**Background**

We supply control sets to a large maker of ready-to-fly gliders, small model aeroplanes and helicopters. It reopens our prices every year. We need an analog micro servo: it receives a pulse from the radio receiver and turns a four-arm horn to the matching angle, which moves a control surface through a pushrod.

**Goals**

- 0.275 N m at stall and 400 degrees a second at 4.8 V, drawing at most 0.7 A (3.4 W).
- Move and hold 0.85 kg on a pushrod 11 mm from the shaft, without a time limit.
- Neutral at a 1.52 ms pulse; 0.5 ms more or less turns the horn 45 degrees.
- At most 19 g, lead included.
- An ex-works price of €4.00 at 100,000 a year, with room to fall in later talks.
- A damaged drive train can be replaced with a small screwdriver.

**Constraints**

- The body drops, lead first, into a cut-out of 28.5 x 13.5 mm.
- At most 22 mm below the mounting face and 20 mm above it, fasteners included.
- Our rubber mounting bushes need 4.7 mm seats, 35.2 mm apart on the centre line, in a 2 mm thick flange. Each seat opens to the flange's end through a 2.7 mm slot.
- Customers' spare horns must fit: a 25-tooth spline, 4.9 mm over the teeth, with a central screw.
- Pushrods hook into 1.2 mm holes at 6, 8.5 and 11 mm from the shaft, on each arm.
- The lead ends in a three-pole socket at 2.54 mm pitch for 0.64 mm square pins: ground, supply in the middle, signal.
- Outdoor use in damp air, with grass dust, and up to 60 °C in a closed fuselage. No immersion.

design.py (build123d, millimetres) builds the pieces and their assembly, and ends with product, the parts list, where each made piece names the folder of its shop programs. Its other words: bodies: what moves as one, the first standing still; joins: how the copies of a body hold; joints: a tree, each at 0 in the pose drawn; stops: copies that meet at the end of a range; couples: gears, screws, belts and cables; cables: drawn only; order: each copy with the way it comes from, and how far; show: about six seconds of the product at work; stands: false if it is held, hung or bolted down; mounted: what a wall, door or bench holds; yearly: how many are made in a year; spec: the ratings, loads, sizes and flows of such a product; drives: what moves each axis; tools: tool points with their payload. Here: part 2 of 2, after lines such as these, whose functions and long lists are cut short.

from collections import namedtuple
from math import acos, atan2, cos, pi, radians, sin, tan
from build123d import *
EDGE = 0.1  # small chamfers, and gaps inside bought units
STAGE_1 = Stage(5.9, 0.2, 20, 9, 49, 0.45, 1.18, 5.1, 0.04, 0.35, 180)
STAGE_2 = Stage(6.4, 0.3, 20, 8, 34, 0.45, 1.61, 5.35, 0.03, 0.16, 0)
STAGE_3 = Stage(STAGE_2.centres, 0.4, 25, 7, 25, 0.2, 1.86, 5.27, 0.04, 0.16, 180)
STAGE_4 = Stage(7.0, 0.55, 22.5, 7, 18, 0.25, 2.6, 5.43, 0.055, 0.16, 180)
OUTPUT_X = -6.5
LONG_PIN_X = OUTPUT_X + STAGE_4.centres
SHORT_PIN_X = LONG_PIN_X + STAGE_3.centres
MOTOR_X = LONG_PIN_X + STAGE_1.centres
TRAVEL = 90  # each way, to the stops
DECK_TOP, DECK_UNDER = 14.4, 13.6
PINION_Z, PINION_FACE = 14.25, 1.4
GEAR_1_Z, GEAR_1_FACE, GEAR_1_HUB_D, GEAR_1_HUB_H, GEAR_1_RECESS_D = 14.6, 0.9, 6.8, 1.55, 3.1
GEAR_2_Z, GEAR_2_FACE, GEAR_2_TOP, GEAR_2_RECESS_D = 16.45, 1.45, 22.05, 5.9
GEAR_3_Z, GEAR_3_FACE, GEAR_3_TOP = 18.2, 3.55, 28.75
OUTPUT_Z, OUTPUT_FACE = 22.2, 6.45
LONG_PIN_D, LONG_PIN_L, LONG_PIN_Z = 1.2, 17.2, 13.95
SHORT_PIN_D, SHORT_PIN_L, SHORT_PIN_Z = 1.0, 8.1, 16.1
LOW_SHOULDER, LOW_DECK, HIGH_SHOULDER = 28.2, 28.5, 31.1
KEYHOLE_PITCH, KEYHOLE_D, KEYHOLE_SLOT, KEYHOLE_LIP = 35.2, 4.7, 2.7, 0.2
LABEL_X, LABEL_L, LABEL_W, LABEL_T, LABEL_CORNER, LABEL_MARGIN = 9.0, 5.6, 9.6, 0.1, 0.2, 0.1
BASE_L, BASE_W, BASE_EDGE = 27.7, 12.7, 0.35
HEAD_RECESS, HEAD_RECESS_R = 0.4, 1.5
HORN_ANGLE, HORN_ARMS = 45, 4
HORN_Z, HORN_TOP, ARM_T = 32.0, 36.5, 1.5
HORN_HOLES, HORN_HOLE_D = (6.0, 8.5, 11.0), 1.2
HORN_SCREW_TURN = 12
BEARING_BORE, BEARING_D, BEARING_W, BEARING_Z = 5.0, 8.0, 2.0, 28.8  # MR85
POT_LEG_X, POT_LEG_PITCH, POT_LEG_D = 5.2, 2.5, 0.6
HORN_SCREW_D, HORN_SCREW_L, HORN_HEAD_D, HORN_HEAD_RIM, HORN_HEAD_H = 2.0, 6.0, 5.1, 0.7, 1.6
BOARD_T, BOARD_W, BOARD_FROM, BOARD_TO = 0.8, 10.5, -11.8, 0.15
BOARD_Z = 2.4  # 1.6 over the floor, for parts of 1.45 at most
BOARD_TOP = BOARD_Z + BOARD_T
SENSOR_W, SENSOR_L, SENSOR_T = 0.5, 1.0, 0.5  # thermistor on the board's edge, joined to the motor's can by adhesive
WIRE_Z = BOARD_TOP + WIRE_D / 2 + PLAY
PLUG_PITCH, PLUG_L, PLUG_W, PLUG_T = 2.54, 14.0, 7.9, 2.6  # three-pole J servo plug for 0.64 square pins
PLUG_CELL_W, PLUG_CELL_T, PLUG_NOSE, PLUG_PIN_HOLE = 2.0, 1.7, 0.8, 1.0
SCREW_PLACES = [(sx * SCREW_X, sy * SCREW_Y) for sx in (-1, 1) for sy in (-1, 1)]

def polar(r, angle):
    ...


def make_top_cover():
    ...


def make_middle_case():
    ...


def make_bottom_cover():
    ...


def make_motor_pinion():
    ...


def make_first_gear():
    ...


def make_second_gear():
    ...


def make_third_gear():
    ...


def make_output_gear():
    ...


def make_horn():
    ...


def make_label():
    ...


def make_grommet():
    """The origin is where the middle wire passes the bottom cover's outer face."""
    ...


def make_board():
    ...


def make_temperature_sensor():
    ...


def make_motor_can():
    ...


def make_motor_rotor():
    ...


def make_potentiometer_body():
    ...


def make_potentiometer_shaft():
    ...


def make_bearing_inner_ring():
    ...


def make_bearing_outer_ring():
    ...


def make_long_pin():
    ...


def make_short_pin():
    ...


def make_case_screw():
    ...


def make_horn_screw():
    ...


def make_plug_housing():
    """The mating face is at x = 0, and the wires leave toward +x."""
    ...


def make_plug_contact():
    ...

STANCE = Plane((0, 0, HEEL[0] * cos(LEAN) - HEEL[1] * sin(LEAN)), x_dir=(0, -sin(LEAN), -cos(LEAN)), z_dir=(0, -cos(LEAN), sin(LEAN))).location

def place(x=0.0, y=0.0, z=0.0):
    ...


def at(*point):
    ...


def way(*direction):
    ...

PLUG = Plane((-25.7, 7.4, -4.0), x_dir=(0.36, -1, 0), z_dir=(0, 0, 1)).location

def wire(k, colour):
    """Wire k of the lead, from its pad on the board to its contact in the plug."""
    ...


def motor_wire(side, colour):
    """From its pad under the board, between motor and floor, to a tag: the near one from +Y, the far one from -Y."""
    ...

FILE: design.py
if __name__ == "__main__":
    case_screw, contact = make_case_screw(), make_plug_contact()
    assembly = Compound(children=[
        place() * make_middle_case(),  # Middle case-1
        place() * make_top_cover(),  # Top cover-1
        place() * make_bottom_cover(),  # Bottom cover-1
        *[place(x, y, HEAD_RECESS) * Rot(180, 0, 0) * case_screw for x, y in SCREW_PLACES],  # Case screw
        place(LABEL_X, 0, LOW_DECK - LABEL_T) * make_label(),  # Label-1
        place(MOTOR_X, 0, DECK_UNDER) * make_motor_can(),  # Motor can-1
        place(MOTOR_X, 0, DECK_UNDER) * make_motor_rotor(),  # Motor rotor-1
        place(MOTOR_X, 0, PINION_Z) * make_motor_pinion(),  # Motor pinion-1
        place(LONG_PIN_X, 0, LONG_PIN_Z) * make_long_pin(),  # Long pin-1
        place(SHORT_PIN_X, 0, SHORT_PIN_Z) * make_short_pin(),  # Short pin-1
        place(LONG_PIN_X, 0, GEAR_1_Z) * make_first_gear(),  # First gear-1
        place(SHORT_PIN_X, 0, GEAR_2_Z) * make_second_gear(),  # Second gear-1
        place(LONG_PIN_X, 0, GEAR_3_Z) * make_third_gear(),  # Third gear-1
        place(OUTPUT_X, 0, OUTPUT_Z) * make_output_gear(),  # Output gear-1
        place(OUTPUT_X, 0, BEARING_Z) * make_bearing_inner_ring(),  # Bearing inner ring-1
        place(OUTPUT_X, 0, BEARING_Z) * make_bearing_outer_ring(),  # Bearing outer ring-1
        place(OUTPUT_X, 0, HORN_Z) * Rot(0, 0, HORN_ANGLE) * make_horn(),  # Horn-1
        place(OUTPUT_X, 0, HORN_TOP) * Rot(0, 0, HORN_SCREW_TURN) * make_horn_screw(),  # Horn screw-1
        place(OUTPUT_X, 0, DECK_UNDER) * make_potentiometer_body(),  # Potentiometer body-1
        place(OUTPUT_X, 0, DECK_UNDER) * make_potentiometer_shaft(),  # Potentiometer shaft-1
        place(0, 0, BOARD_Z) * make_board(),  # Control board-1
        place(BOARD_TO - EDGE - SENSOR_W / 2, POT_LEG_PITCH / 2, BOARD_TOP) * make_temperature_sensor(),  # Temperature sensor-1
        place(-BASE_L / 2, 0, WIRE_Z) * make_grommet(),  # Grommet-1
        STANCE * PLUG * make_plug_housing(),  # Plug housing-1
        *[STANCE * PLUG * Pos(PLUG_NOSE, k * PLUG_PITCH) * contact for k in (-1, 0, 1)],  # Plug contact
    ])

UP, DOWN = way(0, 0, 1), way(0, 0, -1)
STALL_TORQUE, SPEED, VOLTS, STALL_AMPS = 0.275, 400, 4.8, 0.7  # N m, degrees a second, V, A
STALL_FORCE = round(1000 * STALL_TORQUE / HORN_HOLES[-1])  # N on a pushrod in the outer hole
OUTER_HOLE = at(*(Vector(OUTPUT_X, 0, HORN_TOP - ARM_T / 2) + Vector(polar(HORN_HOLES[-1], radians(HORN_ANGLE)))))
PUSHROD = way(*polar(1, radians(HORN_ANGLE + 90)))
MOTOR = "three-pole brushed DC motor 12 x 10 x 12, 4.8 V, 15000 rpm, 2 mN m and 0.7 A at stall, 1 mm shaft, locating peg"
POTENTIOMETER = "servo potentiometer 9 mm, 5k linear 10%, 220 degrees, flatted 1.5 shaft, locating peg"
BEARING = "ball bearing MR85, 5 x 8 x 2"
CASE_FINISH = "#2b2b2e plastic"


def axis(name, body, x, z, **more):
    return {"name": name, "type": "hinge", "on": "case", "moves": body, "at": at(x, 0, z), "axis": UP, **more}


def mesh(follows, drive, stage, pinion, wheel):
    return {"follows": follows, "drive": drive, "ratio": -stage.wheel / stage.pinion, "between": [pinion, wheel]}


def tapping(d, length):
    return [{"male": True, "d": d, "pitch": -0.45 * d, "from": [0, 0, 0], "to": [0, 0, -length]}]


product = {
    "name": "Analog micro servo",
    "yearly": 100000,
    "pieces": {
        "Middle case": {"folder": "middle_case", "material": "PA6-GF30", "finish": CASE_FINISH},
        "Top cover": {"folder": "top_cover", "material": "PA6-GF30", "finish": CASE_FINISH},
        "Bottom cover": {"folder": "bottom_cover", "material": "PA6-GF30", "finish": CASE_FINISH},
        "Label": {"folder": "label", "material": "PET", "finish": "#d2b468 plastic"},
        "First gear": {"folder": "first_gear", "material": "PA6", "finish": "#ece6d4 plastic"},
        "Second gear": {"folder": "second_gear", "material": "acetal (POM)", "finish": "white plastic"},
        "Third gear": {"folder": "third_gear", "material": "acetal (POM)", "finish": "white plastic"},
        "Output gear": {"folder": "output_gear", "material": "acetal (POM)", "finish": "white plastic"},
        "Horn": {"folder": "horn", "material": "acetal (POM)", "finish": CASE_FINISH},
        "Grommet": {"folder": "grommet", "material": "rubber NBR", "finish": "black rubber"},
        "Control board": {"folder": "control_board", "material": "FR4", "finish": "green plastic"},
        "Case screw": {"bought": "TAPPING 1.4x23"},
        "Horn screw": {"bought": "truss-head tapping screw 2 x 6, cross recess, black nickel", "material": "steel", "finish": "dark grey steel", "grams": 0.3, "threads": tapping(HORN_SCREW_D, HORN_SCREW_L)},
        "Long pin": {"bought": "hardened pin 1.2 x 17.2, ground", "material": "bearing steel 100Cr6", "finish": "steel", "grams": 0.15},
        "Short pin": {"bought": "hardened pin 1 x 8.1, ground", "material": "bearing steel 100Cr6", "finish": "steel", "grams": 0.05},
        "Bearing inner ring": {"bought": BEARING, "material": "bearing steel 100Cr6", "finish": "steel", "grams": 0.1},
        "Bearing outer ring": {"bought": BEARING, "material": "bearing steel 100Cr6", "finish": "steel", "grams": 0.2},
        "Motor can": {"bought": MOTOR, "material": "steel, nickel plated", "finish": "nickel", "grams": 3.2},  # with its magnet and the plastic end cap that carries the tags
        "Motor pinion": {"bought": "brass motor pinion, module 0.2, 9 teeth, shift 0.45, bore 0.98", "material": "brass C360", "finish": "brass", "grams": 0.03},
        "Motor rotor": {"bought": MOTOR, "material": "steel and copper", "finish": "copper", "grams": 1.3},
        "Potentiometer body": {"bought": POTENTIOMETER, "material": "PBT", "finish": "#4f9a55 plastic", "grams": 0.8},
        "Potentiometer shaft": {"bought": POTENTIOMETER, "material": "brass", "finish": "brass", "grams": 0.3},
        "Temperature sensor": {"bought": "NTC thermistor 0402, 10k", "material": "ceramic", "finish": "black plastic", "grams": 0.001},
        "Plug housing": {"bought": "servo plug housing, J type, 3 poles, 2.54 pitch, keyed", "material": "PBT", "finish": "black plastic", "grams": 0.22},
        "Plug contact": {"bought": "crimp socket contact for 0.64 square pins, 26 AWG, 3 A", "material": "phosphor bronze", "finish": "tin", "grams": 0.07},
    },
    "bodies": {
        "case": ["Middle case-1"],
        "output": ["Output gear-1", "Bearing inner ring-1", "Potentiometer shaft-1", "Horn-1", "Horn screw-1"],
        "third gear": ["Third gear-1"],
        "second gear": ["Second gear-1"],
        "first gear": ["First gear-1"],
        "rotor": ["Motor rotor-1", "Motor pinion-1"],
    },
    "joins": [
        ["Motor pinion-1", "Motor rotor-1", "press"],
        ["Bearing inner ring-1", "Output gear-1", "press"],
        ["Horn-1", "Output gear-1", "press"],
        ["Long pin-1", "Middle case-1", "press"],
        ["Short pin-1", "Middle case-1", "press"],
        ["Motor can-1", "Middle case-1", "glue"],
        ["Potentiometer body-1", "Middle case-1", "glue"],
        ["Control board-1", "Potentiometer body-1", "solder"],  # at the three legs
        ["Temperature sensor-1", "Control board-1", "solder"],
        ["Label-1", "Top cover-1", "glue"],
        *[[f"Plug contact-{k}", "Plug housing-1", "snap"] for k in (1, 2, 3)],
    ],
    "joints": [
        axis("output", "output", OUTPUT_X, BEARING_Z, range=[-TRAVEL, TRAVEL]),  # neutral is 1.52 ms, and 0.5 ms more or less turns it 45 degrees
        axis("third gear", "third gear", LONG_PIN_X, GEAR_3_Z),
        axis("second gear", "second gear", SHORT_PIN_X, GEAR_2_Z),
        axis("first gear", "first gear", LONG_PIN_X, GEAR_1_Z),
        axis("rotor", "rotor", MOTOR_X, DECK_UNDER),
    ],
    "stops": [{"joint": "output", "at": end, "between": ["Output gear-1", "Middle case-1"]} for end in (-TRAVEL, TRAVEL)],
    "couples": [
        mesh("third gear", "output", STAGE_4, "Third gear-1", "Output gear-1"),
        mesh("second gear", "third gear", STAGE_3, "Second gear-1", "Third gear-1"),
        mesh("first gear", "second gear", STAGE_2, "First gear-1", "Second gear-1"),
        mesh("rotor", "first gear", STAGE_1, "Motor pinion-1", "First gear-1"),
    ],
    # 2 mN m, less 4% for the bridge's drop, x 212.5 x 0.91 a mesh gives 0.28 N m; 15000 rpm gives 423 degrees a second, less 5% for drag.
    "drives": [{"joint": "output", "by": ["Motor can-1", "Motor rotor-1"], "rated": round(STALL_TORQUE / 3, 3), "peak": STALL_TORQUE, "speed": SPEED, "brake": False}],
    "tools": [{"on": "Horn-1", "at": OUTER_HOLE, "payload_kg": 0.85}],  # a third of the stall force
    # One rail: 4.8 V from the receiver, 0.7 A at stall, on the red wire and back on the black (26 AWG, 3 A contacts).
    # The white wire brings the pulse to the control chip. A bridge of four MOSFETs (2.5 A) feeds the motor's tags
    # through two short wires (30 AWG), and the potentiometer's three legs stand in the board. There is no holding brake or
    # stop button: without pulses the motor gets no current. When the thermistor finds the can too hot, the board halves the current.
    "cables": [wire(-1, "black plastic"), wire(0, "#c4162e plastic"), wire(1, "white plastic"), motor_wire(1, "#c4162e plastic"), motor_wire(-1, "black plastic")],
    "order": [
        {"put": ["Middle case-1"]},
        {"put": ["Long pin-1", "Short pin-1"], "from": UP, "travel": 14},  # pressed home, with the deck backed from below
        {"group": "motor", "steps": [{"put": ["Motor can-1", "Motor rotor-1"]}, {"put": ["Motor pinion-1"], "from": UP, "travel": 4}]},
        {"put": ["@motor"], "from": DOWN, "travel": 16},
        {"put": ["Potentiometer body-1", "Potentiometer shaft-1"], "from": DOWN, "travel": 26},
        {"group": "board", "steps": [{"put": ["Control board-1"]}, {"put": ["Temperature sensor-1"], "from": UP, "travel": 4}]},
        {"put": ["@board"], "from": DOWN, "travel": 6},  # the lead, threaded through the grommet, and the motor's wires are soldered on first
        {"put": ["First gear-1"], "from": UP, "travel": 18},
        {"put": ["Second gear-1"], "from": UP, "travel": 14},
        {"put": ["Third gear-1"], "from": UP, "travel": 14},
        {"group": "output shaft", "steps": [{"put": ["Output gear-1"]}, {"put": ["Bearing inner ring-1", "Bearing outer ring-1"], "from": UP, "travel": 9}]},
        {"put": ["@output shaft"], "from": UP, "travel": 10},  # with the potentiometer at neutral
        {"put": ["Top cover-1"], "from": UP, "travel": 19},
        {"put": ["Grommet-1"], "from": DOWN, "travel": 8},
        {"put": ["Bottom cover-1"], "from": DOWN, "travel": 8},
        {"put": [f"Case screw-{k}" for k in (1, 2, 3, 4)], "from": DOWN, "travel": 24},
        {"put": ["Horn-1"], "from": UP, "travel": 6},
        {"put": ["Horn screw-1"], "from": UP, "travel": 8},
        {"put": ["Label-1"], "from": UP, "travel": 5},
        {"put": ["Plug housing-1"], "from": way(-1, 0, 0), "travel": 10},
        {"put": [f"Plug contact-{k}" for k in (1, 2, 3)], "from": way(*Plane(PLUG).x_dir), "travel": 15},
    ],
    "show": [
        {"move": {"output": 45}, "seconds": 0.8},
        {"move": {"output": -45}, "seconds": 1.2},
        {"move": {"output": 85}, "seconds": 1.4},
        {"move": {"output": -85}, "seconds": 1.6},
        {"move": {"output": 0}, "seconds": 1},
    ],
    "stands": False,
    "mounted": ["Top cover-1"],
    "spec": {
        "grams": 17.5,
        "mates": [["Top cover-1", f"holes {KEYHOLE_PITCH}"]],
        "volts": VOLTS,
        "watts": round(VOLTS * STALL_AMPS, 1),
        "loads": [{"joint": "output", "newton_metres": STALL_TORQUE}, {"on": "Horn-1", "newtons": STALL_FORCE, "way": PUSHROD, "at": OUTER_HOLE}],
    },
}
